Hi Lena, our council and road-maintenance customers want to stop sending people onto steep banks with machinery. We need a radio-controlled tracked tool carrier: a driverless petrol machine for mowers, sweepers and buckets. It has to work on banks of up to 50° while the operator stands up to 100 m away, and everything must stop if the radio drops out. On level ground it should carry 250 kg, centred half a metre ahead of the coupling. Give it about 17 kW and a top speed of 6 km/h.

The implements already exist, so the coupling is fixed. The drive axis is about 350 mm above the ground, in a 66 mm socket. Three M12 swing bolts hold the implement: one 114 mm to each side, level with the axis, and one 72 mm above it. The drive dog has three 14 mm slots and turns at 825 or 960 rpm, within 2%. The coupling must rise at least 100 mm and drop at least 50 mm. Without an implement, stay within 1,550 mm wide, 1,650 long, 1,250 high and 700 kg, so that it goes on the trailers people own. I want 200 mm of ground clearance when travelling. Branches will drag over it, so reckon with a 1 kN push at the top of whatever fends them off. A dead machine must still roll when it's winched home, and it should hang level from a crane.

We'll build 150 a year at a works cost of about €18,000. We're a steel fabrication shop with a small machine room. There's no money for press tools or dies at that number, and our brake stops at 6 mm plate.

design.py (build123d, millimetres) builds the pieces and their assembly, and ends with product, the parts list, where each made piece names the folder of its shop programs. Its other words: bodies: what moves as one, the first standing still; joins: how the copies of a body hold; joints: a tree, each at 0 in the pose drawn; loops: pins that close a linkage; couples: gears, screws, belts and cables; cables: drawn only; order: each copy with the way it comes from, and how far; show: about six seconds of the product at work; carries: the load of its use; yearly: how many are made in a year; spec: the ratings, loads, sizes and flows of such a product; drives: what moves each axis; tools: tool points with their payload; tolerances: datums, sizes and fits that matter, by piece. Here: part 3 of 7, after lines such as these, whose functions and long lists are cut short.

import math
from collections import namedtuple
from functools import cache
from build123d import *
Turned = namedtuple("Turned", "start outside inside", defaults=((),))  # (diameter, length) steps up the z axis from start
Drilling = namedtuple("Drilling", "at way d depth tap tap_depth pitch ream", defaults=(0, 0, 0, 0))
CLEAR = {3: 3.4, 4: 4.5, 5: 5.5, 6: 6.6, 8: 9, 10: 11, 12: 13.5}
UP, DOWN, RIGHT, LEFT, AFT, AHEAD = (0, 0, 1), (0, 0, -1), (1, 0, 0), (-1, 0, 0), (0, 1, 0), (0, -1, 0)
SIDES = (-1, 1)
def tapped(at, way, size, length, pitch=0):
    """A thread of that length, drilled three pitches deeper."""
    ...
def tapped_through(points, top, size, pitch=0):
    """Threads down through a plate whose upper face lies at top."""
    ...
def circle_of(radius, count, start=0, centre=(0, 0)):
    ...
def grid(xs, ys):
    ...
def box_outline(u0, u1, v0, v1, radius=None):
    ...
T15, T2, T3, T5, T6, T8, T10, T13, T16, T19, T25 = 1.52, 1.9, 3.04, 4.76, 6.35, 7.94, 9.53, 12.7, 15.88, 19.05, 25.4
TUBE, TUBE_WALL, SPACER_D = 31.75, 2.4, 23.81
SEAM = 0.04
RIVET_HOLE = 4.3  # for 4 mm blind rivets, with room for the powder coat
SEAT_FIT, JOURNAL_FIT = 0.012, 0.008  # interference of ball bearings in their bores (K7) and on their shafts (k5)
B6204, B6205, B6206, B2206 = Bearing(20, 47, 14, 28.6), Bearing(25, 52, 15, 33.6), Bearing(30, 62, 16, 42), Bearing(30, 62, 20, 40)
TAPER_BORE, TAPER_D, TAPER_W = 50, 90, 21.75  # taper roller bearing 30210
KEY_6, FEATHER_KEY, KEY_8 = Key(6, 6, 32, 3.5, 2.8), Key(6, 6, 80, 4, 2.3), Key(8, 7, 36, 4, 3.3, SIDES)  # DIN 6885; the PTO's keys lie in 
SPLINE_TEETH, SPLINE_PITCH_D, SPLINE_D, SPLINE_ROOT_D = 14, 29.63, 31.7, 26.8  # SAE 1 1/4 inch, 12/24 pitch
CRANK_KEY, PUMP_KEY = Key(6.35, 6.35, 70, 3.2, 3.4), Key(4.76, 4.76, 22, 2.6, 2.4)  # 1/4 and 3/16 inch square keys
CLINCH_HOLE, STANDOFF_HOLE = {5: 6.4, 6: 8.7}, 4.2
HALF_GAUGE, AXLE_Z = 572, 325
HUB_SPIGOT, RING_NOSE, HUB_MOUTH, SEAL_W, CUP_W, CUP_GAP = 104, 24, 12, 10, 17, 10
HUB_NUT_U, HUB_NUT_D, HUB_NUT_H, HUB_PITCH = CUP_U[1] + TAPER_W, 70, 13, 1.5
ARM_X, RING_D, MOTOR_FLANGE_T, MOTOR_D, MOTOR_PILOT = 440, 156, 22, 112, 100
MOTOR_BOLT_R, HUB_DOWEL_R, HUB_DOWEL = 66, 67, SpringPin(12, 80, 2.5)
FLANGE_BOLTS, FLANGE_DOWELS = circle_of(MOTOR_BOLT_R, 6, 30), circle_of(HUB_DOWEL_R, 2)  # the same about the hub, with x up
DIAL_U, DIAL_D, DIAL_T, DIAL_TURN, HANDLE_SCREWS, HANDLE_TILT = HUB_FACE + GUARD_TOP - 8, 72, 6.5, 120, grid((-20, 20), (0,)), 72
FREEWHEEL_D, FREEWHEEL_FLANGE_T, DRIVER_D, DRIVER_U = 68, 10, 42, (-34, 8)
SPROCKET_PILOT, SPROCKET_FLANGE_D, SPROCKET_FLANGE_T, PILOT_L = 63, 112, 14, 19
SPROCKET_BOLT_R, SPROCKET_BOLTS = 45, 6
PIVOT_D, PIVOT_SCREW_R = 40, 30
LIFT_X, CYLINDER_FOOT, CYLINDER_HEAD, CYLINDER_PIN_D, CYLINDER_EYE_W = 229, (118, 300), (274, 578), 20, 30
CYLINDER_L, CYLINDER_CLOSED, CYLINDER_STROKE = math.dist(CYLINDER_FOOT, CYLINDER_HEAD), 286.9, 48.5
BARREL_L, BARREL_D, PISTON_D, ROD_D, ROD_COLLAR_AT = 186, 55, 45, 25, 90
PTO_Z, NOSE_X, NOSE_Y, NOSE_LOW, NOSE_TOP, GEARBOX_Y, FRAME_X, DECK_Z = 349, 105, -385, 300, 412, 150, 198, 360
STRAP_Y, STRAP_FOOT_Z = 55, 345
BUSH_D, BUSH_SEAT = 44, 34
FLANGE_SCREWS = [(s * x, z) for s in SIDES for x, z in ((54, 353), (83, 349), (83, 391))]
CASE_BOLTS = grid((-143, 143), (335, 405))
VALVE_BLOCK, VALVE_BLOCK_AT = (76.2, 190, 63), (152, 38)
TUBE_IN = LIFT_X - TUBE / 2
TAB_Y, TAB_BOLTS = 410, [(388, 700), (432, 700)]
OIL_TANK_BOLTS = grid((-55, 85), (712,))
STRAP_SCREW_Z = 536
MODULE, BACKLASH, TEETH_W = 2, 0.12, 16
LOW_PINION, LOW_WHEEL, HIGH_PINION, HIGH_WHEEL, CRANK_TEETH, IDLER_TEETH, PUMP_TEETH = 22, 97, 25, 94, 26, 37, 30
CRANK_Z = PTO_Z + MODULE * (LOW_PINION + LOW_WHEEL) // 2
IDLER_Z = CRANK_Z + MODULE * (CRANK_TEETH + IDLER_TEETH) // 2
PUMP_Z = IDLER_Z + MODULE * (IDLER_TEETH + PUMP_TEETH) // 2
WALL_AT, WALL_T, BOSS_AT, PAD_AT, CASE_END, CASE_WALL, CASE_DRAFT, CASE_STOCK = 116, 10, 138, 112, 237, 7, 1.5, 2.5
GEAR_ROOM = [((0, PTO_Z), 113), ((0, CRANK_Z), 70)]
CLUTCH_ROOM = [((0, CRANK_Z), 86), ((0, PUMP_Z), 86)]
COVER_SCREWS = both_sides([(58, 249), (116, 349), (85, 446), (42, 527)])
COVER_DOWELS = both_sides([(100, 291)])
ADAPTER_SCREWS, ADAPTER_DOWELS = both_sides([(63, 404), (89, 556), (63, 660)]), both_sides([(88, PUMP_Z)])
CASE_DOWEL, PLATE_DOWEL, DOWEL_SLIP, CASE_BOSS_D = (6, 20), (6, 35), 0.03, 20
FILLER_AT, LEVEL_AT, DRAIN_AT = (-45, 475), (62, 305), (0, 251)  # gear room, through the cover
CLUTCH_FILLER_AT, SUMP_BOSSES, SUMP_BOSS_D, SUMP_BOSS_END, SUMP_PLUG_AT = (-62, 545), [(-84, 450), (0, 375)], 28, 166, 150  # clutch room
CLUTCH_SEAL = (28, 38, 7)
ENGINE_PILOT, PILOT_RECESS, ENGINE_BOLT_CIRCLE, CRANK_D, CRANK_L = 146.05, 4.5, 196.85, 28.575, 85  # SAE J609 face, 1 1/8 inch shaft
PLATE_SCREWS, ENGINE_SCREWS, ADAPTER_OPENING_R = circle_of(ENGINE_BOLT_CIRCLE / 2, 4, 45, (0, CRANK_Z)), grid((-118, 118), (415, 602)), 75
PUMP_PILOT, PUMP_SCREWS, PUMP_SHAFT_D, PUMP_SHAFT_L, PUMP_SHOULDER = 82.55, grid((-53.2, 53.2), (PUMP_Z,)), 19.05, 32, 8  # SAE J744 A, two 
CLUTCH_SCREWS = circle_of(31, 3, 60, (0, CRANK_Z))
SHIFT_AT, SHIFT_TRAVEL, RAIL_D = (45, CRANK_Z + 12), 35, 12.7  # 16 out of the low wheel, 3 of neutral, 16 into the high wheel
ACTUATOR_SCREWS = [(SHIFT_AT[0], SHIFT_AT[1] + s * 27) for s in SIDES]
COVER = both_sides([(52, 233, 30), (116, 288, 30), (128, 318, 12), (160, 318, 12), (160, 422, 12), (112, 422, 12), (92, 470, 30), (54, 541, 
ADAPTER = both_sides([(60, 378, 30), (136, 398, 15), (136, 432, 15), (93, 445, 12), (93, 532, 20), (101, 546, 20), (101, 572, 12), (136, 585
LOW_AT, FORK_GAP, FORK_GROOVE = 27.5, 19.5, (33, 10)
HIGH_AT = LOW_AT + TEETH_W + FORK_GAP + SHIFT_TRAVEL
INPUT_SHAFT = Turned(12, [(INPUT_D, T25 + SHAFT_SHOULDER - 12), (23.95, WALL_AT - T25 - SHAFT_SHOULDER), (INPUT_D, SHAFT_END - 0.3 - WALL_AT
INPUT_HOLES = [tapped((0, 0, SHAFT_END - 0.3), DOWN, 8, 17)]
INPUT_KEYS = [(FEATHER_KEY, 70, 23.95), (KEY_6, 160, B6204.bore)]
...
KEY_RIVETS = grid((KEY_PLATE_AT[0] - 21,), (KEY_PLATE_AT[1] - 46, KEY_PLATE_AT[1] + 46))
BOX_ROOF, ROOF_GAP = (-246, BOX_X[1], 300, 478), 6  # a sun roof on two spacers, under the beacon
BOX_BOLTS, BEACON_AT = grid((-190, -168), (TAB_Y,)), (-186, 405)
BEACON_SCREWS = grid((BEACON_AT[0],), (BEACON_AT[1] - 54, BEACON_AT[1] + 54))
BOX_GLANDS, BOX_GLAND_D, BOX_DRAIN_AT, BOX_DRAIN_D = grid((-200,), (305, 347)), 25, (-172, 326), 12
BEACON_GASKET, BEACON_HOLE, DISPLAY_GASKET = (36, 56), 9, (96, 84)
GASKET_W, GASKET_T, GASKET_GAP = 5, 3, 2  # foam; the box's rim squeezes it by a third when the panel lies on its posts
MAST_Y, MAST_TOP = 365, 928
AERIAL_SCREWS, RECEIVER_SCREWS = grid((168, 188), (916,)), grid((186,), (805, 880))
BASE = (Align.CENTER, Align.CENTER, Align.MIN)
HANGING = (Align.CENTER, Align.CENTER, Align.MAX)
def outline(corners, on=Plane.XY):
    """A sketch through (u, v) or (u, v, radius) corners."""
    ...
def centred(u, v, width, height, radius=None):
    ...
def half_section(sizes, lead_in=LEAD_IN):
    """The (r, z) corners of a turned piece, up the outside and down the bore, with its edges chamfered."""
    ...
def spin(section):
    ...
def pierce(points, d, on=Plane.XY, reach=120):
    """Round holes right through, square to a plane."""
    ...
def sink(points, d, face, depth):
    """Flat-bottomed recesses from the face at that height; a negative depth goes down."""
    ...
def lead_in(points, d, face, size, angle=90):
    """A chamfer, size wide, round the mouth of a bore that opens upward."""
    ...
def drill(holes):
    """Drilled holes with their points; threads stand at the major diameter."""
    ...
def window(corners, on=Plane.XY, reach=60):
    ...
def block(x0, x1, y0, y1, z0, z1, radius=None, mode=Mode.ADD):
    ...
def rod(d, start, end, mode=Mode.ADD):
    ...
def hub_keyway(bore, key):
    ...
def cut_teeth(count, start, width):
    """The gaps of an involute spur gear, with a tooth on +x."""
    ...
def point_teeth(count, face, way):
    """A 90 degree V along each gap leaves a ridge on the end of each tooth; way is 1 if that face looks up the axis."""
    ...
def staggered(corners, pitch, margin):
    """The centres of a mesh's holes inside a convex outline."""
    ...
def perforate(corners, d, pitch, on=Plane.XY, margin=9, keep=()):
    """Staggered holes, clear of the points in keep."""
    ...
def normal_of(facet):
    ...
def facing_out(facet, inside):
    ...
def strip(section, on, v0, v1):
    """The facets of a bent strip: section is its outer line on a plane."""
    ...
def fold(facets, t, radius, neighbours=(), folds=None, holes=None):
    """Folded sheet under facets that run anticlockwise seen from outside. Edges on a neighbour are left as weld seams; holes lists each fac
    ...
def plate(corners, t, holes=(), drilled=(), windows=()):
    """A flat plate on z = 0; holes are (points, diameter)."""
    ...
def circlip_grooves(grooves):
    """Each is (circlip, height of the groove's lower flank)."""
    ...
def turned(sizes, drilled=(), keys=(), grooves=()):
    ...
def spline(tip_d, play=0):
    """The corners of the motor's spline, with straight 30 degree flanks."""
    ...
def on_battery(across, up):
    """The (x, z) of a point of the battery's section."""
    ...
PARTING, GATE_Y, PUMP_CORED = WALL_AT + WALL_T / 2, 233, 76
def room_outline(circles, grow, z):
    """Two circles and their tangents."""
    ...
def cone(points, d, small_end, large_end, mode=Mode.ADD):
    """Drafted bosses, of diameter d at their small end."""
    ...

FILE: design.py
def case_casting(stock=0):
    """Two drafted cups back to back: gears in front, clutch and pump drive behind."""
    slope = math.tan(math.radians(CASE_DRAFT))
    cups = [(GEAR_ROOM, T25, -1, WALL_AT, [*COVER_SCREWS, *COVER_DOWELS]), (CLUTCH_ROOM, CASE_END, 1, WALL_AT + WALL_T, [*ADAPTER_SCREWS, *ADAPTER_DOWELS])]
    with BuildPart() as case:
        for circles, rim, way, floor, bosses in cups:
            lean, end = slope * abs(rim - PARTING), rim + way * stock
            loft([room_outline(circles, lean, PARTING), room_outline(circles, -slope * stock, end)], ruled=True)
            loft([room_outline(circles, lean, PARTING), room_outline(circles, lean - slope * WALL_T / 2, PARTING - way * WALL_T / 2)], ruled=True)
        for circles, rim, way, floor, bosses in cups:
            inner = [room_outline(circles, -CASE_WALL + 2 - slope * abs(rim - floor), floor), room_outline(circles, -CASE_WALL + 2 + slope * 5, rim + way * 5)]
            with BuildPart(mode=Mode.SUBTRACT) as room:
                loft(inner, ruled=True)
                fillet(room.edges().group_by(Axis.Z)[0 if way > 0 else -1], 4)
            cone(bosses, CASE_BOSS_D - 2 * slope * stock, rim + way * stock, PARTING)
            cone(bosses, CASE_BOSS_D + slope * (2 * abs(rim - PARTING) - WALL_T), PARTING - way * WALL_T / 2, PARTING)
        cone([(0, PTO_Z)], 80, BOSS_AT, PARTING)
        cone([(0, CRANK_Z)], 76 - 2 * slope * stock, BOSS_AT + stock, PARTING)
        cone([(0, PUMP_Z)], 104 - 2 * slope * stock, PAD_AT - stock, PARTING)
        cone(PUMP_SCREWS, 26 - 2 * slope * stock, PAD_AT - stock, PARTING)
        cone(PUMP_SCREWS, 20, PAD_AT + 32, PARTING)
        cone(SUMP_BOSSES, SUMP_BOSS_D, SUMP_BOSS_END, PARTING)
        for top in (PARTING - WALL_T, WALL_AT + WALL_T):
            cone([(0, GATE_Y - 19)], 48 - 2 * slope * abs(top - PARTING), top, PARTING)
        for mouth in (PAD_AT - 5, BOSS_AT):
            cone([(0, PUMP_Z)], PUMP_CORED, PARTING, mouth, Mode.SUBTRACT)
    return case.part


CASE_FRONT_HOLES = [*[tapped((x, y, T25), UP, 8, 18) for x, y in COVER_SCREWS], *[Drilling((x, y, T25), UP, 5.8, 15, ream=6) for x, y in COVER_DOWELS],
                    *[tapped((x, y, PAD_AT), UP, 10, 21) for x, y in PUMP_SCREWS]]
CASE_REAR_HOLES = [*[tapped((x, y, CASE_END), DOWN, 8, 18) for x, y in ADAPTER_SCREWS], *[Drilling((x, y, CASE_END), DOWN, 5.8, 15, ream=6) for x, y in ADAPTER_DOWELS]]
SPOT_FACE, SPOT_FACE_D, COIL_LEAD_AT = 2.5, 24, (62, 545)
CLAMP_HOLES = [tapped((s * 36, 412, WALL_AT), UP, 10, WALL_T + 2, 1) for s in SIDES]  # they hold the casting on the mill, and are plugged after
SUMP_PORTS = [tapped(tuple(Vector(x, y, SUMP_PLUG_AT) - Vector(way) * (SUMP_BOSS_D / 2 + 1)), way, 14, 20, 1.5)._replace(depth=SUMP_BOSS_D + 4)
              for (x, y), way in zip(SUMP_BOSSES, (RIGHT, AFT))]
CLUTCH_FILLER_HOLE = tapped((*CLUTCH_FILLER_AT, WALL_AT + SPOT_FACE), UP, 16, WALL_T + 2, 1.5)
COIL_LEAD_HOLE = tapped((*COIL_LEAD_AT, WALL_AT + SPOT_FACE), UP, 12, WALL_T + 2, 1.5)
CASE_HOLES = [*CASE_FRONT_HOLES, *CASE_REAR_HOLES, COIL_LEAD_HOLE, CLUTCH_FILLER_HOLE, *CLAMP_HOLES, *SUMP_PORTS]


@cache
def make_gear_case():
    with BuildPart() as case:
        add(case_casting())
        split(bisect_by=Plane((0, GATE_Y, 0), z_dir=AFT))
        sink([(0, PTO_Z)], B6206.outside - SEAT_FIT, WALL_AT, B6206.width)
        sink([(0, CRANK_Z)], B6204.outside - SEAT_FIT, WALL_AT, B6204.width)
        sink([(0, PTO_Z)], 50, WALL_AT, B6206.width + 1)
        sink(CLUTCH_SCREWS, 12.7, WALL_AT, SPOT_FACE)
        sink([COIL_LEAD_AT, CLUTCH_FILLER_AT], SPOT_FACE_D, WALL_AT, SPOT_FACE)
        middle = Plane.XY.offset(PARTING)
        for points, d in (([(0, CRANK_Z)], CLUTCH_SEAL[1]), ([(0, PUMP_Z)], PUMP_PILOT), (CLUTCH_SCREWS, CLEAR[6]), ([SHIFT_AT], RAIL_D)):
            pierce(points, d, middle, 25)
        drill(CASE_HOLES)
    return case.part


# The dowel holes go right through, so that one reamer passes through cover and case when the two are screwed together
COVER_HOLES = [*[Drilling((x, y, T25), DOWN, 5.8, T25 + 0.9, ream=6) for x, y in COVER_DOWELS], *[tapped((x, y, 0), UP, 6, 12) for x, y in ACTUATOR_SCREWS]]
COUNTERBORE = {6: (11, 6.5), 8: (15, 9), 10: (18, 11)}
CASE_SEAL_D = 47
COVER_PORTS = tapped_through([FILLER_AT, LEVEL_AT, DRAIN_AT], T25, 16, 1.5)


@cache
def make_case_cover():
    with BuildPart() as cover:
        extrude(outline(COVER), amount=T25)
        for points, d in ((COVER_SCREWS, CLEAR[8]), (CASE_BOLTS, CLEAR[12]), ([(0, PTO_Z)], CASE_SEAL_D), ([SHIFT_AT], RAIL_D)):
            pierce(points, d)
        sink(COVER_SCREWS, COUNTERBORE[8][0], 0, COUNTERBORE[8][1])
        sink([SHIFT_AT], RAIL_SEAL_SEAT[0], 0, RAIL_SEAL_SEAT[1])
        sink([(0, PTO_Z)], B6206.outside - SEAT_FIT, T25, -B6206.width)
        sink([(0, CRANK_Z)], B6204.outside - SEAT_FIT, T25, -B6204.width)
        sink([(0, CRANK_Z)], 38, T25, -B6204.width - 2)
        drill([*COVER_HOLES, *COVER_PORTS])
    return cover.part

@cache
def make_engine_adapter():
    with BuildPart() as adapter:
        extrude(outline(ADAPTER), amount=T13)
        extrude(room_outline([(centre, ADAPTER_OPENING_R) for centre, _ in CLUTCH_ROOM], 0, 0), amount=T13, dir=UP, mode=Mode.SUBTRACT)
        for points, d in ((ADAPTER_SCREWS, CLEAR[8]), (ENGINE_SCREWS, CLEAR[10]), (ADAPTER_DOWELS, PLATE_DOWEL[0] + DOWEL_SLIP)):
            pierce(points, d)
        sink(ADAPTER_SCREWS, COUNTERBORE[8][0], T13, -COUNTERBORE[8][1])
    return adapter.part


ENGINE_PLATE_HOLES, PLATE_CENTRE_D, BEARING_RELIEF = tapped_through(ENGINE_SCREWS, T25, 10), PINION_HUB_D + 4, (38, 2)


@cache
def make_engine_plate():
    with BuildPart() as carrier:
        extrude(outline(ADAPTER), amount=T25)
        for points, d in ((PLATE_SCREWS, CLEAR[10]), (ADAPTER_DOWELS, PLATE_DOWEL[0] + DOWEL_SLIP), ([(0, CRANK_Z)], PLATE_CENTRE_D), ([(0, IDLER_Z)], PIN_SEAT_D)):
            pierce(points, d)
        sink(PLATE_SCREWS, COUNTERBORE[10][0], 0, COUNTERBORE[10][1])
        sink([(0, PUMP_Z)], B6204.outside - SEAT_FIT, 0, B6204.width)
        sink([(0, PUMP_Z)], BEARING_RELIEF[0], B6204.width, BEARING_RELIEF[1])
        sink([(0, CRANK_Z)], ENGINE_PILOT, T25, -PILOT_RECESS)
        sink([(0, IDLER_Z)], PIN_RECESS[0], T25, -PIN_RECESS[1])
        drill(ENGINE_PLATE_HOLES)
    return carrier.part


def gear(blank, key, rims, drilled=(), pointed=()):
    """A keyed gear; rims are (teeth, start, width), and pointed ends (teeth, face, way)."""
    with BuildPart() as wheel:
        spin(half_section(blank))
        hub_keyway(min(d for d, _ in blank.inside), key)
        drill(drilled)
        for rim in rims:
            cut_teeth(*rim)
        for end in pointed:
            point_teeth(*end)
    return wheel.part


CLUSTER_RIMS = [(LOW_PINION, LOW_AT, TEETH_W), (HIGH_PINION, LOW_AT + TEETH_W + FORK_GAP, TEETH_W)]
LOW_RIM, HIGH_RIM = (LOW_WHEEL, LOW_AT, TEETH_W), (HIGH_WHEEL, HIGH_AT, TEETH_W)
CLUSTER_POINTS = [(LOW_PINION, LOW_AT, -1), (HIGH_PINION, HIGH_AT - SHIFT_TRAVEL + TEETH_W, 1)]
LOW_POINTS, HIGH_POINTS = [(LOW_WHEEL, LOW_AT + TEETH_W, 1)], [(HIGH_WHEEL, HIGH_AT, -1)]
PINION_RIM, IDLER_RIM, PUMP_RIM = ((teeth, TRAIN_AT, TEETH_W) for teeth in (CRANK_TEETH, IDLER_TEETH, PUMP_TEETH))


@cache
def make_gear_cluster():
    return gear(GEAR_CLUSTER, FEATHER_KEY, CLUSTER_RIMS, pointed=CLUSTER_POINTS)


@cache
def make_low_wheel():
    return gear(LOW_WHEEL_BLANK, KEY_8, [LOW_RIM], LOW_WHEEL_HOLES, LOW_POINTS)


@cache
def make_high_wheel():
    return gear(HIGH_WHEEL_BLANK, KEY_8, [HIGH_RIM], HIGH_WHEEL_HOLES, HIGH_POINTS)


@cache
def make_pump_pinion():
    return gear(PUMP_PINION, CRANK_KEY, [PINION_RIM])


@cache
def make_idler_gear():
    with BuildPart() as idler:
        spin(half_section(IDLER_GEAR))
        circlip_grooves(IDLER_GROOVES)
        cut_teeth(*IDLER_RIM)
    return idler.part


@cache
def make_idler_pin():
    return turned(IDLER_PIN, IDLER_PIN_HOLES)


@cache
def make_pump_gear():
    with BuildPart() as quill:
        spin(half_section(PUMP_GEAR))
        drill(QUILL_HOLES)
        block(0, PUMP_SHAFT_D / 2 + PUMP_KEY.hub_depth, -PUMP_KEY.width / 2, PUMP_KEY.width / 2, QUILL_FROM, QUILL_FROM + QUILL_KEYWAY, mode=Mode.SUBTRACT)
        cut_teeth(*PUMP_RIM)
    return quill.part


DRUM_SLOTS_AT = circle_of(DRUM_BORE / 2, DRUM_SLOTS)


@cache
def make_clutch_drum():
    with BuildPart() as drum:
        add(turned(CLUTCH_DRUM, DRUM_HOLES))
        hub_keyway(CRANK_D, CRANK_KEY)
        sink(DRUM_SLOTS_AT, DRUM_SLOT, CLUTCH_DRUM.start, DRUM_DEEP - 2)
    return drum.part


@cache
def make_input_shaft():
    return turned(INPUT_SHAFT, INPUT_HOLES, INPUT_KEYS)


@cache
def make_output_shaft():
    return turned(OUTPUT_SHAFT, keys=OUTPUT_KEYS)


@cache
def make_shift_fork():
    return plate(SHIFT_FORK, T10, drilled=FORK_HOLES, windows=[box_outline(-60, FORK_JAW, -FORK_JAW, FORK_JAW, FORK_JAW - 0.3)])


@cache
def make_shift_rail():
    return turned(SHIFT_RAIL, SHIFT_RAIL_HOLES)


@cache
def make_cardan_joint():
    """Two keyed yokes and their cross. It runs all but straight, and is drawn as one piece"""
    (hub_d, hub_l), ear = CARDAN_HUB, CARDAN_SWING / 2 - 3
    with BuildPart() as joint:
        for s, way in zip(SIDES, (RIGHT, AFT)):
            hub = Plane((0, 0, CARDAN_AT + s * CARDAN_L / 2), way, (0, 0, -s))
            with Locations(hub):
                Cylinder(hub_d / 2, hub_l, align=BASE)
                Cylinder(CARDAN_BORE / 2, hub_l, align=BASE, mode=Mode.SUBTRACT)
            for side in SIDES:
                arm = [(side * 21, 24), (side * ear, 38), (side * ear, CARDAN_L / 2 + 14), (side * 21, CARDAN_L / 2 + 14)]
                extrude(outline(arm, Plane(hub.origin, way, hub.x_dir.cross(hub.z_dir))), amount=14, both=True)
        hub_keyway(CARDAN_BORE, KEY_8)
        for way in (RIGHT, AFT):
            rod(19, *[Vector(0, 0, CARDAN_AT) + Vector(way) * s * (ear + 1) for s in SIDES])
        drill(CARDAN_HOLES)
    return joint.part


@cache
def make_pto_shaft():
    return turned(PTO_SHAFT, PTO_SHAFT_HOLES, PTO_KEYS)


@cache
def make_pto_dog():
    with BuildPart() as dog:
        spin(half_section(PTO_DOG))
        hub_keyway(30, KEY_8)
        with BuildSketch(Plane.XY.offset(PTO_DOG.start)):
            with PolarLocations(22, DOG_SLOTS, 60):
                Rectangle(24, DOG_SLOT_W)
        extrude(amount=DOG_SLOT_DEEP, mode=Mode.SUBTRACT)
    return dog.part


@cache
def make_pto_housing():
    return turned(PTO_HOUSING, grooves=PTO_GROOVES)


# ---- Coupling flange; its front face is z = T19
HOOK_SCREWS, SOCKET_LEAD_IN = grid((-HOOK_X, HOOK_X), HOOK_SCREW_Z), 3


@cache
def make_coupling_flange():
    with BuildPart() as flange:
        extrude(outline(COUPLING_FLANGE), amount=T19)
        pierce([(0, PTO_Z)], SOCKET_D)
        lead_in([(0, PTO_Z)], SOCKET_D, T19, SOCKET_LEAD_IN)
        for points, size in ((FLANGE_SCREWS, 10), (HOOK_SCREWS, 6)):
            pierce(points, CLEAR[size])
            sink(points, COUNTERBORE[size][0], T19, -COUNTERBORE[size][1])
        drill(SWING_HOLES)
    return flange.part


SWING_Y = NOSE_Y - T19 / 2


@cache
def make_swing_lug():
    return plate(SWING_LUG, T19, drilled=SWING_LUG_HOLES)


@cache
def make_swing_pin():
    return turned(GROOVED_PIN)


@cache
def make_catch_hook():
    return plate(CATCH_HOOK, T13, drilled=HOOK_HOLES)


# ---- Hood
def on_wall(y, z):
    return Vector(WALL_X + WALL_TAPER * y - WALL_LEAN * (HOOD_TOP + SHOULDER.Z - z), y, z)


def crossing(start, end, facet):
    """Where the line through two points meets a facet's plane."""
    normal = normal_of(facet)
    return start + (end - start) * ((facet[0] - start).dot(normal) / (end - start).dot(normal))


def mirrored(facets):
    return [[Vector(-p.X, p.Y, p.Z) for p in facet[::-1]] for facet in facets]


def plane_of(facet, origin, along):
    return Plane(origin, along, normal_of(facet))


HOOD_INSIDE = (0, -100, 600)
RIDGE = [(HOOD_REAR, HOOD_TOP), (HOOD_PEAK, HOOD_TOP), (HOOD_BROW, BROW_Z), FACE_TOP, FACE_FOOT]
EAVES = [on_wall(y, z + SHOULDER.Z) for y, z in RIDGE[:3]]
TOP_EDGE = [*[p - SHOULDER for p in EAVES], Vector(FACE_X[0], *FACE_TOP), Vector(FACE_X[1], *FACE_FOOT)]
GRILLE_EDGE = [Vector(x, y, z) for x, (y, z) in zip(GRILLE_X, RIDGE)]
CORNER_TOP = on_wall(CORNER_Y, FACE_TOP[1])
EAVES_FRONT = crossing(EAVES[1], EAVES[2], [TOP_EDGE[2], TOP_EDGE[3], CORNER_TOP])
CORNER_PLANE = [CORNER_TOP, *TOP_EDGE[3:]]
CREASES = [*[on_wall(y, z) for y, z in CREASE], crossing(on_wall(0, CREASE_FRONT_Z), on_wall(1, CREASE_FRONT_Z), CORNER_PLANE)]
CORNER_FOOT = crossing(Vector(0, CORNER_FOOT_Y, FACE_FOOT[1]), Vector(1, CORNER_FOOT_Y, FACE_FOOT[1]), CORNER_PLANE)
FLARE_CORNER = crossing(Vector(FLARE_FOOT[0], 0, FLARE_FOOT[1]), Vector(FLARE_FOOT[0], 1, FLARE_FOOT[1]), [CREASES[2], CREASES[2] + SKIRT, CORNER_FOOT])
TOP_FACETS, SHOULDER_FACETS, WALL_FACETS, SKIRT_FACETS, GRILLE_FACETS = ([facing_out(f, HOOD_INSIDE) for f in facets] for facets in (
    [[*GRILLE_EDGE[k:k + 2], *TOP_EDGE[k:k + 2][::-1]] for k in range(4)],
    [[*TOP_EDGE[:2], *EAVES[1::-1]], [*TOP_EDGE[1:3], EAVES_FRONT, EAVES[1]], [*TOP_EDGE[2:4], CORNER_TOP, EAVES_FRONT],
     [*TOP_EDGE[3:], CORNER_FOOT, CREASES[2], CORNER_TOP]],
    [[*EAVES[:2], EAVES_FRONT, CORNER_TOP, *CREASES[::-1]]],
    [*[[a, b, b + SKIRT, a + SKIRT] for a, b in zip(CREASES, CREASES[1:])], [CREASES[2], CORNER_FOOT, FLARE_CORNER, CREASES[2] + SKIRT]],
    [[a, b, Vector(-b.X, b.Y, b.Z), Vector(-a.X, a.Y, a.Z)] for a, b in zip(*[[p - Vector(0.2, 0, 0) for p in GRILLE_EDGE[k:]] for k in (0, 1)])]))
HOOD_R = 2
WALL = plane_of(WALL_FACETS[0], EAVES[0], EAVES[0] - on_wall(0, EAVES[0].Z))
SKIRT_BOLT_LINE = plane_of(SKIRT_FACETS[1], CREASES[1] + SKIRT * 0.5, CREASES[2] - CREASES[1])
STAY = SKIRT_BOLT_LINE.offset(-T15)
ISOLATOR = plane_of(SHOULDER_FACETS[3], sum((a + (b - a) * ((ISOLATOR_Z - a.Z) / (b.Z - a.Z)) for a, b in ((CORNER_TOP, CREASES[2]), TOP_EDGE[3:])), Vector()) / 2,
                    CORNER_TOP - TOP_EDGE[3])
STRAPS = [plane_of(GRILLE_FACETS[1], crossing(Vector(0, y, 0), Vector(0, y, 1), GRILLE_FACETS[1]), RIGHT) for y in STRAP_AT]
CHIN = plane_of(GRILLE_FACETS[3], crossing(Vector(0, 0, FACE_FOOT[1] + 12), Vector(0, 1, FACE_FOOT[1] + 12), GRILLE_FACETS[3]), RIGHT)


def flat_on(plane, points):
    return [tuple(plane.to_local_coords(Vector(p)))[:2] for p in points]


def on_left(plane):
    """The same seat on the left side: x and the normal are mirrored."""
    return Plane(*[Vector(-v.X, v.Y, v.Z) for v in (plane.origin, plane.x_dir, plane.z_dir)])


def hood_panel(facets, side):
    others = [f for f in (*TOP_FACETS, *SHOULDER_FACETS, *WALL_FACETS, *SKIRT_FACETS) if f not in facets]
    fold(*((facets, T15, HOOD_R, others) if side > 0 else (mirrored(facets), T15, HOOD_R, mirrored(others))))


@cache
def make_right_hood_top():
    with BuildPart() as top:
        hood_panel(TOP_FACETS, 1)
        pierce([LAMP_AT], CLEAR[6], Plane.XY.offset(HOOD_TOP), 5)
        pierce([(LAMP_AT[0], LAMP_LEAD_Y)], LAMP_LEAD_HOLE, Plane.XY.offset(HOOD_TOP), 5)
    return top.part


@cache
def make_left_hood_top():
    return mirror(make_right_hood_top(), Plane.YZ)


@cache
def make_right_hood_shoulder():
    with BuildPart() as shoulder:
        hood_panel(SHOULDER_FACETS, 1)
    return shoulder.part


@cache
def make_left_hood_shoulder():
    with BuildPart() as shoulder:
        hood_panel(SHOULDER_FACETS, -1)
        pierce([(0, 0)], ISOLATOR_D, on_left(ISOLATOR), 4)
        pierce(ISOLATOR_SCREWS, CLEAR[5], on_left(ISOLATOR), 4)
    return shoulder.part


@cache
def make_right_hood_skirt():
    with BuildPart() as skirt:
        hood_panel(SKIRT_FACETS, 1)
        pierce(grid(SKIRT_BOLT_AT, (0,)), CLEAR[6], SKIRT_BOLT_LINE, 4)
    return skirt.part


@cache
def make_left_hood_skirt():
    return mirror(make_right_hood_skirt(), Plane.YZ)


VENT_RIVETS = [flat_on(WALL, [on_wall(y, z) for y, z in vent]) for vent in (REAR_VENT, FRONT_VENT)]


def vent_outline(rivets, along, across, radius):
    """The outline round a vent's four rivets, moved out along and across it."""
    a, b, c, d = (Vector(*p) for p in rivets)
    corners = [p + (p - long).normalized() * along + (p - short).normalized() * across for p, long, short in ((a, d, b), (b, c, a), (c, b, d), (d, a, c))]
    return [(p.X, p.Y, radius) for p in corners]


@cache
def make_hood_wall():
    """Flat, and the same on both sides; its outer face is z = 0."""
    with BuildPart() as wall:
        local = [[WALL.to_local_coords(p) for p in facet] for facet in (*WALL_FACETS, *SHOULDER_FACETS, *SKIRT_FACETS)]
        fold(local[:1], T15, HOOD_R, local[1:])
        for rivets in VENT_RIVETS:
            window(vent_outline(rivets, -9, 0, 2))
            pierce(rivets, RIVET_HOLE)
    return wall.part


def vent(rivets):
    with BuildPart() as mesh:
        extrude(outline(vent_outline(rivets, 7, 7, 4)), amount=T15)
        pierce(rivets, RIVET_HOLE)
        perforate(vent_outline(rivets, -9, 0, 2), *VENT_MESH, margin=3)
    return mesh.part


@cache
def make_rear_vent():
    return vent(VENT_RIVETS[0])


@cache
def make_front_vent():
    return vent(VENT_RIVETS[1])


def grille_holes(facet, screws=()):
    """A fine mesh, which keeps clear of the screws and ends over the chin strap."""
    face = plane_of(facet, facet[0], RIGHT)
    screws = flat_on(face, screws)
    mesh = [p for p in staggered(flat_on(face, facet), GRILLE_PITCH, 7)
            if all(math.dist(p, screw) > 7.5 for screw in screws) and face.from_local_coords(p).Z > FACE_FOOT[1] + 24]
    return [Wire.make_circle(d / 2, face.shift_origin(face.from_local_coords(p))) for spots, d in ((mesh, GRILLE_HOLE), (screws, CLEAR[5])) for p in spots]


@cache
def make_grille():
    """Its level top keeps the rain off the oil tank."""
    screws = [strap.from_local_coords((x, 0)) for strap in STRAPS for x in STRAP_SCREW_X]
    with BuildPart() as grille:
        fold(GRILLE_FACETS, T15, HOOD_R, holes=[[], grille_holes(GRILLE_FACETS[1], screws), *map(grille_holes, GRILLE_FACETS[2:])])
    return grille.part


@cache
def make_hood_strap():
    return plate(centred(0, 0, 320, 24, 4), T5, drilled=HOOD_STRAP_HOLES)


@cache
def make_chin_strap():
    return plate(centred(0, 0, 270, 24, 4), T3)


# ---- Tanks. The fuel tank is a U of sheet for floor, front and top, and a second one across it for back and ends
TANK_R = 2.5


def tank_trough(size):
    width, length, height = size
    rim = height - T2
    facets = strip([(-length / 2, rim), (-length / 2, 0), (length / 2, 0), (length / 2, rim)], Plane.YZ, T2 - width / 2, width / 2 - T2)
    fold(facets, T2, TANK_R)
    for s in SIDES:
        x = s * (width / 2 - T2)
        window([(x + s, rim + 1), (x + s, rim - TANK_R), (x - s * TANK_R, rim + 1)], Plane.XZ, length)


def tank_cap(size):
    width, length, height = size
    fold(strip([(width / 2, 0), (width / 2, height), (-width / 2, height), (-width / 2, 0)], Plane.XZ, -length / 2, length / 2), T2, TANK_R)


def seen_from(origin, points):
    return [(x - origin[0], y - origin[1]) for x, y in points]


def fitting_hole(sizes):
    return sizes.outside[0][0] + 0.3


def fuel_tank_half(half):
    """The fuel tank is folded round its front and back; it is drawn where it stands."""
    (width, length, height), (_, y, z) = FUEL_TANK, FUEL_TANK_AT
    with BuildPart() as lying:
        half((width, height, length))
    return Plane((0, y - length / 2, z + height / 2), LEFT, AFT) * lying.part


@cache
def make_fuel_tank_trough():
    floor, top = Plane.XY.offset(FUEL_TANK_AT[2]), Plane.XY.offset(FUEL_TANK_AT[2] + FUEL_TANK[2])
    with BuildPart() as trough:
        add(fuel_tank_half(tank_trough))
        for points, fitting, face in (([FUEL_OUTLET], TANK_PORT, floor), ([*BREATHERS, FUEL_SENDER], TANK_PORT, top), ([FUEL_FILLER], FILLER_NECK, top),
                                      (FUSE_BOX_SCREWS, TANK_BOSS, top)):
            pierce(points, fitting_hole(fitting), face, 5)
    return trough.part


@cache
def make_fuel_tank_cap():
    with BuildPart() as cap:
        add(fuel_tank_half(tank_cap))
        pierce([UPPER_TANK_BOLT, LOWER_TANK_BOLT], fitting_hole(TANK_BOSS), Plane.YZ, FUEL_TANK[0])
    return cap.part


def oil_tank_sheet(section):
    fold(strip(section, Plane.YZ, T2 - OIL_TANK_X, OIL_TANK_X - T2), T2, TANK_R)


@cache
def make_oil_tank_trough():
    """Floor and back; its two free edges lie inside the cap."""
    with BuildPart() as trough:
        oil_tank_sheet([(SUMP_Y[0] + T2, SUMP_Z), *OIL_FLOOR[1:-1], (OIL_TANK_REAR, OIL_TANK_TOP - T2)])
        for points, fitting in (([OIL_DRAIN], TANK_PORT), ([OIL_SUCTION, OIL_RETURN], FILLER_NECK)):
            pierce(points, fitting_hole(fitting), Plane.XY.offset(SUMP_Z), 5)
        pierce([(SIGHT_GLASS_X, OIL_LEVEL), LEVEL_SWITCH_AT], fitting_hole(TANK_PORT), Plane.XZ.offset(-OIL_TANK_REAR), 5)
    return trough.part


@cache
def make_oil_tank_cap():
    with BuildPart() as cap:
        oil_tank_sheet(OIL_ROOF)
        pierce([OIL_FILLER], fitting_hole(FILLER_NECK), Plane.XY.offset(OIL_TANK_TOP), 5)
    return cap.part


@cache
def make_oil_tank_end():
    bend = TANK_R + T2
    corners = [OIL_FLOOR[0], (*OIL_FLOOR[1], bend), (*OIL_FLOOR[2], TANK_R), (*OIL_FLOOR[3], bend), OIL_ROOF[0], *[(*c, bend) for c in OIL_ROOF[1:-1]]]
    return plate(corners, T2, [(OIL_TANK_BOLTS, fitting_hole(TANK_BOSS))])


@cache
def make_tank_baffle():
    """Its notch lets both sides drain."""
    front, rear, floor = SUMP_Y[0] + T2 + 0.2, SUMP_Y[1] - T2, SUMP_Z + T2
    return plate([(front, floor), (rear - BAFFLE_NOTCH, floor), (rear, floor + BAFFLE_NOTCH), (rear, floor + BAFFLE_H), (front, floor + BAFFLE_H)], T2)


@cache
def make_tank_boss():
    return turned(TANK_BOSS, TANK_BOSS_HOLES)


@cache
def make_tank_port():
    return turned(TANK_PORT, TANK_PORT_HOLES)


@cache
def make_filler_neck():
    return turned(FILLER_NECK, FILLER_NECK_HOLES)


@cache
def make_valve_block():
    with BuildPart() as manifold:
        Box(*VALVE_BLOCK, align=BASE)
        drill([hole._replace(ream=0) for hole in VALVE_BLOCK_HOLES])
        sink(CARTRIDGES, NOSE_BORE, BLOCK_TOP, 0.5 - NOSE_DEEP)
        sink(CARTRIDGES, COLLAR_SEAT[0], BLOCK_TOP, -COLLAR_SEAT[1])
        lead_in(CARTRIDGES, NOSE_BORE, BLOCK_TOP - NOSE_LEAD_AT, NOSE_LEAD, 60)
        for ports, d in ((BLOCK_PORTS, BLOCK_SPOT_D), (WORK_PORTS, WORK_SPOT_D)):
            for port in ports:
                rod(d, port.at, Vector(port.at) - Vector(port.way), Mode.SUBTRACT)
    return manifold.part


# ---- Intake and guards
def mandrel(section):
    """The inside of a spun piece as a line in the XZ plane."""
    with BuildLine(Plane.XZ) as line:
        FilletPolyline(*[c[:2] for c in section], radius=[c[2] for c in section[1:-1]])
    return line.wire()


def spun(section, hole):
    with BuildPart() as shell:
        inner = mandrel(section)
        revolve(Face(inner.offset_2d(T15, side=Side.LEFT)), Axis.Z)
        pierce([(0, 0)], hole, reach=5)
    return shell.part


@cache
def make_intake_duct():
    with BuildPart() as duct:
        add(spun(DUCT_SECTION, DUCT_HOLE))
        drill(DUCT_HOLES)
    return duct.part


@cache
def make_intake_hat():
    return spun(HAT_SECTION, CLEAR[10])


@cache
def make_intake_screen():
    with BuildPart() as screen:
        Cylinder(DUCT_SECTION[-1][0], T15, align=BASE)
        pierce([(0, 0)], CLEAR[10])
        with BuildSketch():
            with PolarLocations(50, 20):
                SlotOverall(44, 5)
            with PolarLocations(105, 48):
                SlotOverall(50, 6)
        extrude(amount=T15, mode=Mode.SUBTRACT)
    return screen.part


@cache
def make_intake_post():
    return turned(INTAKE_POST, INTAKE_POST_HOLES)


@cache
def make_hat_sleeve():
    return turned(HAT_SLEEVE)


def cowl_end_plane(x):
    """The face of an end whose foot stands at x, as (y, height along its lean) with the normal to the right."""
    return Plane((x, 0, COWL_FLOOR), AFT, (1, 0, -COWL_LEAN))

def cowl_sheet(section):
    def edge(x, y, z):
        return x + COWL_LEAN * (z - COWL_FLOOR), y, z

    left, right = COWL_X[0] + 0.13, COWL_X[1] - 0.13  # its square-cut edges just meet the leaning ends
    fold([[Vector(edge(x, *p)) for x, p in ((left, a), (right, a), (right, b), (left, b))] for a, b in zip(section, section[1:])], T15, T15)


COWL_NUTS = [(INTAKE_AT[0] + x, INTAKE_AT[1] + y) for x, y in DUCT_SCREWS]


@cache
def make_cowl_cap():
    """Nose, top and back."""
    with BuildPart() as cap:
        cowl_sheet(COWL_SECTION[:4])
        pierce([INTAKE_AT], DUCT_HOLE, Plane.XY.offset(COWL_TOP), 5)
        pierce(COWL_NUTS, CLINCH_HOLE[6], Plane.XY.offset(COWL_TOP), 5)
        pierce(COWL_SCREWS, CLEAR[6], Plane.XZ.offset(-COWL_BACK), 5)
    return cap.part


@cache
def make_cowl_trough():
    """Floor, front and the trunk's underside; its two free edges lie inside the cap."""
    with BuildPart() as trough:
        cowl_sheet([(COWL_BACK - T15, COWL_FLOOR), *COWL_SECTION[4:], (COWL_NOSE + T15, COWL_UNDER)])
        pierce([(0, CRANK_Z)], BLOWER_COLLAR + 1, Plane.XZ.offset(-COWL_FRONT), 5)
        pierce([INTAKE_AT], CLEAR[10], Plane.XY.offset(COWL_UNDER), 5)
    return trough.part


@cache
def make_cowl_end():
    radii = [(), (2 * T15,), (2 * T15,), (), (2 * T15,), (T15,)]
    return plate([(y, (z - COWL_FLOOR) * math.hypot(1, COWL_LEAN), *radius) for (y, z), radius in zip(COWL_SECTION, radii)], T15)


@cache
def make_filter_bracket():
    return plate(FILTER_BRACKET, T5, [([*FILTER_PAD_BOLTS, *FILTER_LUG_BOLTS], CLEAR[8])])


def exhaust_tube(d, length):
    return make_ring(d - 2 * EXHAUST_WALL, d, 0, length)


# The silencer's pieces are drawn along z from its front, with x across the machine and y down
SHELL_FROM, SHELL_L = SILENCER_Y[0] + T15, SILENCER_Y[1] - SILENCER_Y[0] - 2 * T15
SHELL_HOLES = [*[Drilling((s * SILENCER_D / 2, 0, y - SHELL_FROM), (-s, 0, 0), BOSS_HOLE, 5) for s in SIDES for y in GUARD_SCREW_Y],
               Drilling((0, SILENCER_D / 2, TAIL_PIPE_Y - SHELL_FROM), AHEAD, 32, 8)]


@cache
def make_silencer_shell():
    with BuildPart() as shell:
        add(exhaust_tube(SILENCER_D, SHELL_L))
        drill(SHELL_HOLES)
    return shell.part


def silencer_disc(d, holes):
    with BuildPart() as end:
        Cylinder(d / 2, T15, align=BASE)
        for points, size in holes:
            pierce(points, size)
    return end.part


@cache
def make_silencer_front():
    return silencer_disc(SILENCER_D, [(SHIELD_BOSSES, BOSS_HOLE)])


@cache
def make_silencer_back():
    return silencer_disc(SILENCER_D, [([(0, 0)], TUBE + 0.3)])


@cache
def make_silencer_baffle():
    """Its holes pass as much as the pipe."""
    return silencer_disc(SILENCER_D - 2 * EXHAUST_WALL - 0.3, [([(0, 0)], TUBE + 0.3), (circle_of(26, 10), 9)])


@cache
def make_exhaust_pipe():
    return exhaust_tube(TUBE, EXHAUST_PIPE_Y[1] - EXHAUST_PIPE_Y[0] - 2)


@cache
def make_tail_pipe():
    return exhaust_tube(TUBE, TAIL_PIPE_Z[1] - TAIL_PIPE_Z[0])


@cache
def make_exhaust_flange():
    return plate(EXHAUST_FLANGE, T8, [([(0, 0)], TUBE + 0.3), (EXHAUST_BOLTS, CLEAR[8])])


@cache
def make_silencer_boss():
    return turned(SILENCER_BOSS, SILENCER_BOSS_HOLES)


SILENCER_GUARD_X = -45


@cache
def make_silencer_guard():
    """Closed above and below, and perforated on the outer side."""
    upper = [(36, 50), (-26, 50), (SILENCER_GUARD_X, 25)]
    facets = strip([*upper, *[(x, -z) for x, z in upper[::-1]]], Plane.XZ, -SILENCER_Y[1], -SILENCER_Y[0])
    with BuildPart() as guard:
        fold(facets, T15, HOOD_R)
        pierce(grid(GUARD_SCREW_Y, (0,)), CLEAR[5], Plane.YZ)
        window(box_outline(-18, 60, TAIL_PIPE_Y - 18, TAIL_PIPE_Y + 18, 6), Plane.XY.offset(-50), 5)
        for facet in facets[1:-1]:
            face = plane_of(facet, facet[0], AFT)
            perforate(flat_on(face, facet), *GUARD_MESH, face, 9, flat_on(face, [(SILENCER_GUARD_X, y, 0) for y in GUARD_SCREW_Y]))
    return guard.part


@cache
def make_case_shield():
    upper = [(22, 41), (CASE_SHIELD_X, 18)]
    facets = strip([*upper, *[(x, -z) for x, z in upper[::-1]]], Plane.XZ, -CASE_SHIELD_Y[1], -CASE_SHIELD_Y[0])
    with BuildPart() as shield:
        fold([facing_out(f, (0, 0, 0)) for f in facets], T15, HOOD_R)
        pierce(grid(GUARD_SCREW_Y, (0,)), CLEAR[5], Plane.YZ)
    return shield.part


@cache
def make_heat_shield():
    """Its small holes leave five sixths of it closed."""
    with BuildPart() as shield:
        add(plate(box_outline(*SHIELD, 10), T15, [(SHIELD_SCREWS, CLEAR[5])]))
        perforate(box_outline(*SHIELD), 5, GUARD_MESH[1], margin=7, keep=SHIELD_SCREWS)
    return shield.part


# ---- Electrics
@cache
def make_battery_strap():
    inner, outer, slope = -NOSE_X - T3 - T15, -FRAME_X - T15, math.tan(math.radians(BATTERY_TILT))
    x, z = on_battery(-BATTERY[0] / 2 - T15, BATTERY[2] + T15)
    section = [(inner, STRAP_SCREW_Z + 10), (inner, z + (inner - x) * slope), (x, z), (outer, z - (outer - x) / slope), (outer, STRAP_FOOT_Z - 10)]
    with BuildPart() as strap:
        fold(strip(section, Plane.XZ, -STRAP_Y - 11, -STRAP_Y + 11), T15, T15)
        pierce([(STRAP_Y, STRAP_FOOT_Z), (STRAP_Y, STRAP_SCREW_Z)], CLEAR[6], Plane.YZ.offset(-150))
    return strap.part


BOARD_POSTS = [(BOARD_AT[0] + u, BOARD_AT[1] + v) for u, v in BOARD_SCREWS]


BOX_RIM = BOX_X[0] + GASKET_GAP


@cache
def make_control_box():
    """Floor, back and roof in one U; the two ends are welded in all round before it is coated."""
    x1, (z0, z1) = BOX_X[1], BOX_Z
    facets = strip([(BOX_RIM, z0), (x1, z0), (x1, z1), (BOX_RIM, z1)], Plane.XZ, -BOX_Y[1], -BOX_Y[0])
    with BuildPart() as box:
        fold([facing_out(f, (sum(BOX_X) / 2, *BOX_MID)) for f in facets], T15, T15)
        pierce(PANEL_SCREWS, CLEAR[4], Plane.YZ.offset(x1), 3)
        pierce(BOARD_POSTS, STANDOFF_HOLE, Plane.YZ.offset(x1), 3)
        pierce(BOX_BOLTS, CLINCH_HOLE[5], Plane.XY.offset(z0), 3)
        pierce(BOX_GLANDS, BOX_GLAND_D + 0.3, Plane.XY.offset(z0), 3)
        pierce(BEACON_SCREWS, CLINCH_HOLE[5], Plane.XY.offset(z1), 3)
        pierce([BEACON_AT], BEACON_HOLE, Plane.XY.offset(z1), 3)
        pierce([BOX_DRAIN_AT], BOX_DRAIN_D + 0.3, Plane.XY.offset(z0), 3)
    return box.part


@cache
def make_box_end():
    back, low, high = BOX_X[1] - T15 - SEAM, BOX_Z[0] + T15 + SEAM, BOX_Z[1] - T15 - SEAM
    return plate([(BOX_RIM, low), (back, low, T15), (back, high, T15), (BOX_RIM, high)], T15)


SWITCHES = grid((KEY_PLATE_AT[0],), SWITCH_Z)
DISPLAY_BOLTS = [(DISPLAY_AT[0] + u, DISPLAY_AT[1] + v) for u, v in DISPLAY_SCREWS]


@cache
def make_control_panel():
    holes = [([*PANEL_SCREWS, *DISPLAY_BOLTS], CLEAR[4]), (SWITCHES, SWITCH_D + 0.3), ([DISPLAY_AT], 24), (KEY_RIVETS, RIVET_HOLE)]
    return plate(box_outline(*BOX_Y, *BOX_Z, 3), T15, holes)


@cache
def make_key_plate():
    return plate(centred(*KEY_PLATE_AT, *KEY_PLATE, 6), T15, [(SWITCHES, SWITCH_D + 0.3), (KEY_RIVETS, RIVET_HOLE)])


@cache
def make_box_roof():
    return plate(box_outline(*BOX_ROOF, 6), T2, [(BEACON_SCREWS, CLEAR[5]), ([BEACON_AT], BEACON_HOLE + 5)])


@cache
def make_panel_post():
    return turned(PANEL_POST, PANEL_POST_HOLES)


@cache
def make_control_board():
    return plate(centred(0, 0, *BOARD[:2]), BOARD[2], [(BOARD_SCREWS, 3.2)])


TAB_FACE = TUBE_IN - T5


@cache
def make_box_bracket():
    with BuildPart() as bracket:
        fold(strip([(BOX_X[1] - 3, BOX_Z[0]), (-TAB_FACE, BOX_Z[0]), (-TAB_FACE, 684)], Plane.XZ, -TAB_Y - 40, -TAB_Y + 40), T3, 4)
        pierce(TAB_BOLTS, CLINCH_HOLE[6], Plane.YZ.offset(-TAB_FACE), 5)
        pierce(BOX_BOLTS, CLEAR[5], Plane.XY.offset(BOX_Z[0]), 10)
    return bracket.part


@cache
def make_aerial_mast():
    leg = [(TAB_FACE, y, z) for y, z in ((MAST_Y, 684), (448, 684), (448, 720), (400, 780), (MAST_Y, 780))]
    face = [(x, MAST_Y, z) for x, z in box_outline(156, TAB_FACE, 684, MAST_TOP)]
    with BuildPart() as mast:
        fold([facing_out(f, (180, 400, 750)) for f in (leg, face)], T3, 4)
        pierce([*AERIAL_SCREWS, *RECEIVER_SCREWS], CLEAR[5], Plane.XZ.offset(-MAST_Y), 5)
        pierce(TAB_BOLTS, CLINCH_HOLE[6], Plane.YZ.offset(TAB_FACE), 5)
    return mast.part


# ---- Standard parts
def shank(d, length):
    spin([(0, 0), (0, -length), (d / 2 - 0.6, -length), (d / 2, 0.6 - length), (d / 2, 0)])


def hexagon(across, z0, z1, mode=Mode.ADD):
    extrude(outline(circle_of(across / math.sqrt(3), 6), Plane.XY.offset(z0)), amount=z1 - z0, mode=mode)


def disc(d, z0, z1, at=(0, 0)):
    rod(d, (*at, z0), (*at, z1))


CAP_HEAD = {3: (5.5, 2.5), 4: (7, 3), 5: (8.5, 4), 6: (10, 5), 8: (13, 6), 10: (16, 8), 12: (18, 10)}  # diameter, key
BUTTON_HEAD = {4: (7.6, 2.5), 5: (9.5, 3), 6: (10.5, 4)}
FLANGE_HEAD = {6: (10, 6.6, 14.2), 8: (13, 8.1, 18), 10: (15, 9.2, 22.3), 12: (16, 11.5, 26.6)}  # across flats, height, flange
NUT = {6: (10, 5.2), 8: (13, 6.8), 10: (16, 8.4), 12: (18, 10.8), 16: (24, 14.8), 22: (27, 5), 25: (30, 3.5)}  # across flats, height
DRAIN_NUT = (15, 2.8)


@cache
def make_cap_screw(d, length):
    with BuildPart() as screw:
        shank(d, length)
        disc(CAP_HEAD[d][0], 0, d)
        hexagon(CAP_HEAD[d][1], 0.45 * d, d, Mode.SUBTRACT)
    return screw.part


@cache
def make_button_screw(d, length):
    head, key = BUTTON_HEAD[d]
    with BuildPart() as screw:
        shank(d, length)
        spin([(0, 0), (head / 2, 0), (head / 2, 0.1 * d), (0.38 * head, 0.36 * d), (0.66 * key, 0.55 * d), (0, 0.55 * d)])
        hexagon(key, 0.15 * d, d, Mode.SUBTRACT)
    return screw.part


@cache
def make_flange_bolt(d, length):
    across, height, flange = FLANGE_HEAD[d]
    with BuildPart() as bolt:
        shank(d, length)
        spin([(0, 0), (flange / 2, 0), (flange / 2, 0.15 * d), (0.45 * across, 0.32 * d), (0, 0.32 * d)])
        hexagon(across, 0, height)
    return bolt.part


@cache
def make_hex_bolt(d, length):
    with BuildPart() as bolt:
        shank(d, length)
        hexagon(NUT[d][0], 0, 0.625 * d)
    return bolt.part


@cache
def make_set_screw(d, length):
    with BuildPart() as screw:
        shank(d, length)
        hexagon(d / 2, -0.4 * length, 0, Mode.SUBTRACT)
    return screw.part


@cache
def make_nut(d, size=None):
    across, height = size or NUT[d]
    with BuildPart() as nut:
        hexagon(across, 0, height)
        pierce([(0, 0)], d)
    return nut.part


@cache
def make_lock_nut(d):
    with BuildPart() as nut:
        hexagon(NUT[d][0], 0, NUT[d][1])
        disc(0.94 * NUT[d][0], 0, NUT[d][1] + 0.3 * d)
        pierce([(0, 0)], d)
    return nut.part


@cache
def make_o_ring(bore, cord):
    with BuildPart() as ring:
        Torus((bore + cord) / 2, cord / 2)
    return ring.part


@cache
def make_ring(bore, outside, z0, z1):
    """A washer, standoff or bearing ring."""
    with BuildPart() as ring:
        spin(box_outline(bore / 2, outside / 2, z0, z1))
    return ring.part


@cache
def make_inner_ring(bearing):
    return make_ring(bearing.bore, bearing.split, 0, bearing.width)


@cache
def make_outer_ring(bearing):
    return make_ring(bearing.split + 0.1, bearing.outside, 0, bearing.width)


def ball_row(bearing, play):
    """The balls as one band on the inner ring, which locates the shaft in the outer ring's groove."""
    r, middle = bearing.split / 2 + play, bearing.width / 2
    return [(r, 0), (r, middle - 4 - play), (r + 4, middle - 2 - play), (r + 4, middle + 2 + play), (r, middle + 4 + play), (r, bearing.width)]


@cache
def make_inner_ring_with_balls(bearing):
    with BuildPart() as ring:
        spin([(bearing.bore / 2, 0), *ball_row(bearing, 0), (bearing.bore / 2, bearing.width)])
    return ring.part


@cache
def make_grooved_outer_ring(bearing):
    with BuildPart() as ring:
        spin([(bearing.outside / 2, 0), *ball_row(bearing, 0.05), (bearing.outside / 2, bearing.width)])
    return ring.part


@cache
def make_key(key):
    with BuildPart() as feather:
        extrude(outline(centred(0, 0, key.length - 0.04, key.width, key.width / 2 - 0.01)), amount=key.height)
    return feather.part


@cache
def make_dowel(d, length):
    return turned(Turned(0, [(d, length)]))


@cache
def make_spring_pin(pin):
    """As it sits in its hole, from z = 0 down, with its slot toward -y."""
    with BuildPart() as tube:
        Cylinder(pin.d / 2, pin.length, align=HANGING)
        chamfer(tube.edges().filter_by(GeomType.CIRCLE), pin.wall / 2)
        pierce([(0, 0)], pin.d - 2 * pin.wall)
        block(-0.06 * pin.d, 0.06 * pin.d, -pin.d, 0, -pin.length, 0, mode=Mode.SUBTRACT)
    return tube.part


@cache
def make_circlip(clip):
    """As it sits in its groove, with its gap toward -y."""
    outer, eye = clip.groove / 2, 2.5
    reach, aside = outer - clip.lug + eye, clip.gap / 2 + eye
    turn = math.asin(aside / reach)
    with BuildPart() as ring:
        with BuildSketch():
            Circle(outer + clip.band)
            with Locations((0, -0.2 * clip.band)):
                Circle(outer - 0.8 * clip.band, mode=Mode.SUBTRACT)
            with Locations(Rot(0, 0, math.degrees(turn)) * Pos(-clip.gap / 4, -outer)):
                Rectangle(2 * eye + clip.gap / 2, 2 * clip.lug)
            mirror(about=Plane.YZ)
            Circle(outer, mode=Mode.INTERSECT)
            Rectangle(clip.gap, 2 * outer, align=(Align.CENTER, Align.MAX), mode=Mode.SUBTRACT)
        extrude(amount=clip.t)
        pierce([(s * aside, -reach * math.cos(turn)) for s in SIDES], eye)
    return ring.part


@cache
def make_rivet():
    with BuildPart() as rivet:
        spin([(0, 2.4), (2.2, 1.7), (3.5, 0), (2, 0), (2, -2 * T15), (3.5, -2 * T15), (2.2, -2 * T15 - 1.7), (0, -2 * T15 - 2.4)])
    return rivet.part


@cache
def make_clinch_nut(d, body, height):
    with BuildPart() as nut:
        spin([(d / 2, -0.9), (CLINCH_HOLE[d] / 2, -0.9), (CLINCH_HOLE[d] / 2, 0), (body / 2, 0), (body / 2, height), (d / 2, height)])
    return nut.part


@cache
def make_taper_cup():
    with BuildPart() as cup:
        spin([(36.75, 0), (TAPER_D / 2, 0, 1.5), (TAPER_D / 2, CUP_W), (41.6, CUP_W)])
    return cup.part


@cache
def make_taper_cone():
    """Inner ring, with its rollers and cage as one band."""
    with BuildPart() as ring:
        spin([(TAPER_BORE / 2, 1.75), (29.5, 1.75), (29.5, 3), (37.5, 3), (41.3, 16.3), (33, 18.5), (33, TAPER_W), (TAPER_BORE / 2, TAPER_W, 1.5)])
    return ring.part


@cache
def make_lip_seal(bore, outside, width):
    r, rim = bore / 2, outside / 2
    with BuildPart() as seal:
        spin([(r + 1.6, 0), (rim, 0), (rim, width), (rim - 2, width), (rim - 2, 2), (r + 3, 2), (r + 3, width - 0.5), (r + 1.6, width - 0.5), (r, 0.72 * width)])
    return seal.part


@cache
def make_pivot_bush():
    with BuildPart() as bush:
        spin([(PIVOT_D / 2 + 0.02, -28), (BUSH_D / 2, -28), (BUSH_D / 2, 0), (26, 0), (26, 2), (PIVOT_D / 2 + 0.02, 2)])
    return bush.part


@cache
def make_plug(d, head, height):
    """A screw plug or filler cap with a sealing collar."""
    with BuildPart() as plug:
        shank(d, 10)
        disc(head, 0, height / 2)
        hexagon(0.75 * head, 0, height)
    return plug.part


@cache
def make_hub_nut():
    with BuildPart() as nut:
        spin(half_section(Turned(0, [(HUB_NUT_D, HUB_NUT_H)], [(TAPER_BORE, HUB_NUT_H)])))
        with PolarLocations(HUB_NUT_D / 2, 4):
            Box(5, 6, HUB_NUT_H, align=BASE, mode=Mode.SUBTRACT)
    return nut.part


@cache
def make_freewheel_hub():
    """Body and splined driver, coupled; z = 0 is the middle of the sprocket."""
    seat, recess = T16 / 2, PILOT_L - T16 / 2 + 1
    with BuildPart() as hub:
        spin([(0, DRIVER_U[0]), (DRIVER_D / 2, DRIVER_U[0]), (DRIVER_D / 2, recess), (SPROCKET_PILOT / 2 - 0.1, recess), (SPROCKET_PILOT / 2 - 0.1, seat),
              (SPROCKET_FLANGE_D / 2, seat), (SPROCKET_FLANGE_D / 2, seat + FREEWHEEL_FLANGE_T), (FREEWHEEL_D / 2, seat + FREEWHEEL_FLANGE_T),
              (FREEWHEEL_D / 2, DIAL_U - 0.1), (0, DIAL_U - 0.1)])
        extrude(outline(spline(SPLINE_D + 0.5, 0.06), Plane.XY.offset(DRIVER_U[0])), amount=DRIVER_U[1] - DRIVER_U[0] + 2, mode=Mode.SUBTRACT)
        sink([(0, 0)], 30.06, DIAL_U, -14.1)
        pierce(circle_of(SPROCKET_BOLT_R, SPROCKET_BOLTS), CLEAR[12])
    return hub.part


@cache
def make_hub_dial():
    with BuildPart() as dial:
        spin([(0, -14), (15, -14), (15, 0), (DIAL_D / 2, 0), (DIAL_D / 2, DIAL_T, 1), (0, DIAL_T)])
        pierce(HANDLE_SCREWS, 5)
    return dial.part


@cache
def make_swing_bolt():
    """DIN 444 eye bolt; the shank points to +z and the eye's axis is x."""
    with BuildPart() as bolt:
        rod(SWING_HEAD_D, (-7, 0, 0), (7, 0, 0))
        disc(12, 0, SWING_BOLT_L)
        pierce([(0, 0)], SWING_PIN[0] + 0.04, Plane.YZ)
    return bolt.part


# ---- Hydraulic units
MOTOR_PORTS = (-128, -164)


@cache
def make_wheel_motor():
    """The flange seats on z = 0; brake, gerotor and port block lie behind it, with the ports toward +x."""
    with BuildPart() as motor:
        spin(half_section(Turned(-180, [(MOTOR_D - 4, 70), (MOTOR_D - 10, 34), (MOTOR_D, 76), (RING_D, MOTOR_FLANGE_T), (MOTOR_PILOT - 0.1, 4)]), 1))
        sink([(0, 0)], 40.06, 40, -89.2)
        sink([(0, 0)], 50.06, -38.9, -10.3)
        block(42, 60, -50, 50, -181, -111, mode=Mode.SUBTRACT)
        for z in MOTOR_PORTS:
            rod(21, (42, 0, z), (28, 0, z), Mode.SUBTRACT)  # G1/2
        for points, d in ((FLANGE_BOLTS, CLEAR[12]), (FLANGE_DOWELS, HUB_DOWEL.d)):
            pierce(points, d, Plane.XY.offset(MOTOR_FLANGE_T / 2), MOTOR_FLANGE_T / 2)
    return motor.part


@cache
def make_wheel_motor_shaft():
    start, end = (HALF_GAUGE - ARM_X + u for u in DRIVER_U)
    with BuildPart() as shaft:
        disc(40, -49, MOTOR_FLANGE_T + 4)
        disc(50, -49, -39)
        disc(SPLINE_D, 0, start - 2)
        extrude(outline(spline(SPLINE_D), Plane.XY.offset(end)), amount=start - 2 - end)
    return shaft.part


def cylinder_eye(z):
    rod(40, (-CYLINDER_EYE_W / 2, 0, z), (CYLINDER_EYE_W / 2, 0, z))
    pierce([(0, z)], CYLINDER_PIN_D, Plane.YZ)


CYLINDER_PORTS, PORT_REACH = (48, BARREL_L - 22), BARREL_D / 2 + 8


@cache
def make_cylinder_barrel():
    """Along z from the foot pin, whose axis is x."""
    r, gland, top = BARREL_D / 2, ROD_D / 2 + 0.05, 90 + CYLINDER_STROKE
    with BuildPart() as barrel:
        spin([(0, 12), (12, 12), (12, 27), (r, 34), (r, BARREL_L - 8), (r - 6, BARREL_L), (gland, BARREL_L), (gland, top), (PISTON_D / 2, top), (PISTON_D / 2, 65), (0, 65)])
        cylinder_eye(0)
        for z in CYLINDER_PORTS:
            rod(18, (r - 3, 0, z), (PORT_REACH, 0, z))
    return barrel.part


@cache
def make_cylinder_rod():
    """Along z up to the head pin at the origin."""
    piston, r = 65 - CYLINDER_CLOSED, PISTON_D / 2 - 0.05
    with BuildPart() as ram:
        spin([(0, piston), (r, piston), (r, piston + 25), (ROD_D / 2, piston + 25), (ROD_D / 2, -12), (0, -12)])
        hexagon(27, -36, -26)
        cylinder_eye(0)
    return ram.part


@cache
def make_cylinder_collar():
    return make_ring(ROD_D - 0.4, 30, -ROD_COLLAR_AT - 4, 4 - ROD_COLLAR_AT)


PUMP_PORTS = [(s * 56, y, z) for s in SIDES for y, z in ((27, -150), (-27, -190))]
PUMP_INLET = (0, -80, -212)  # the mouth of the suction elbow under the second pump
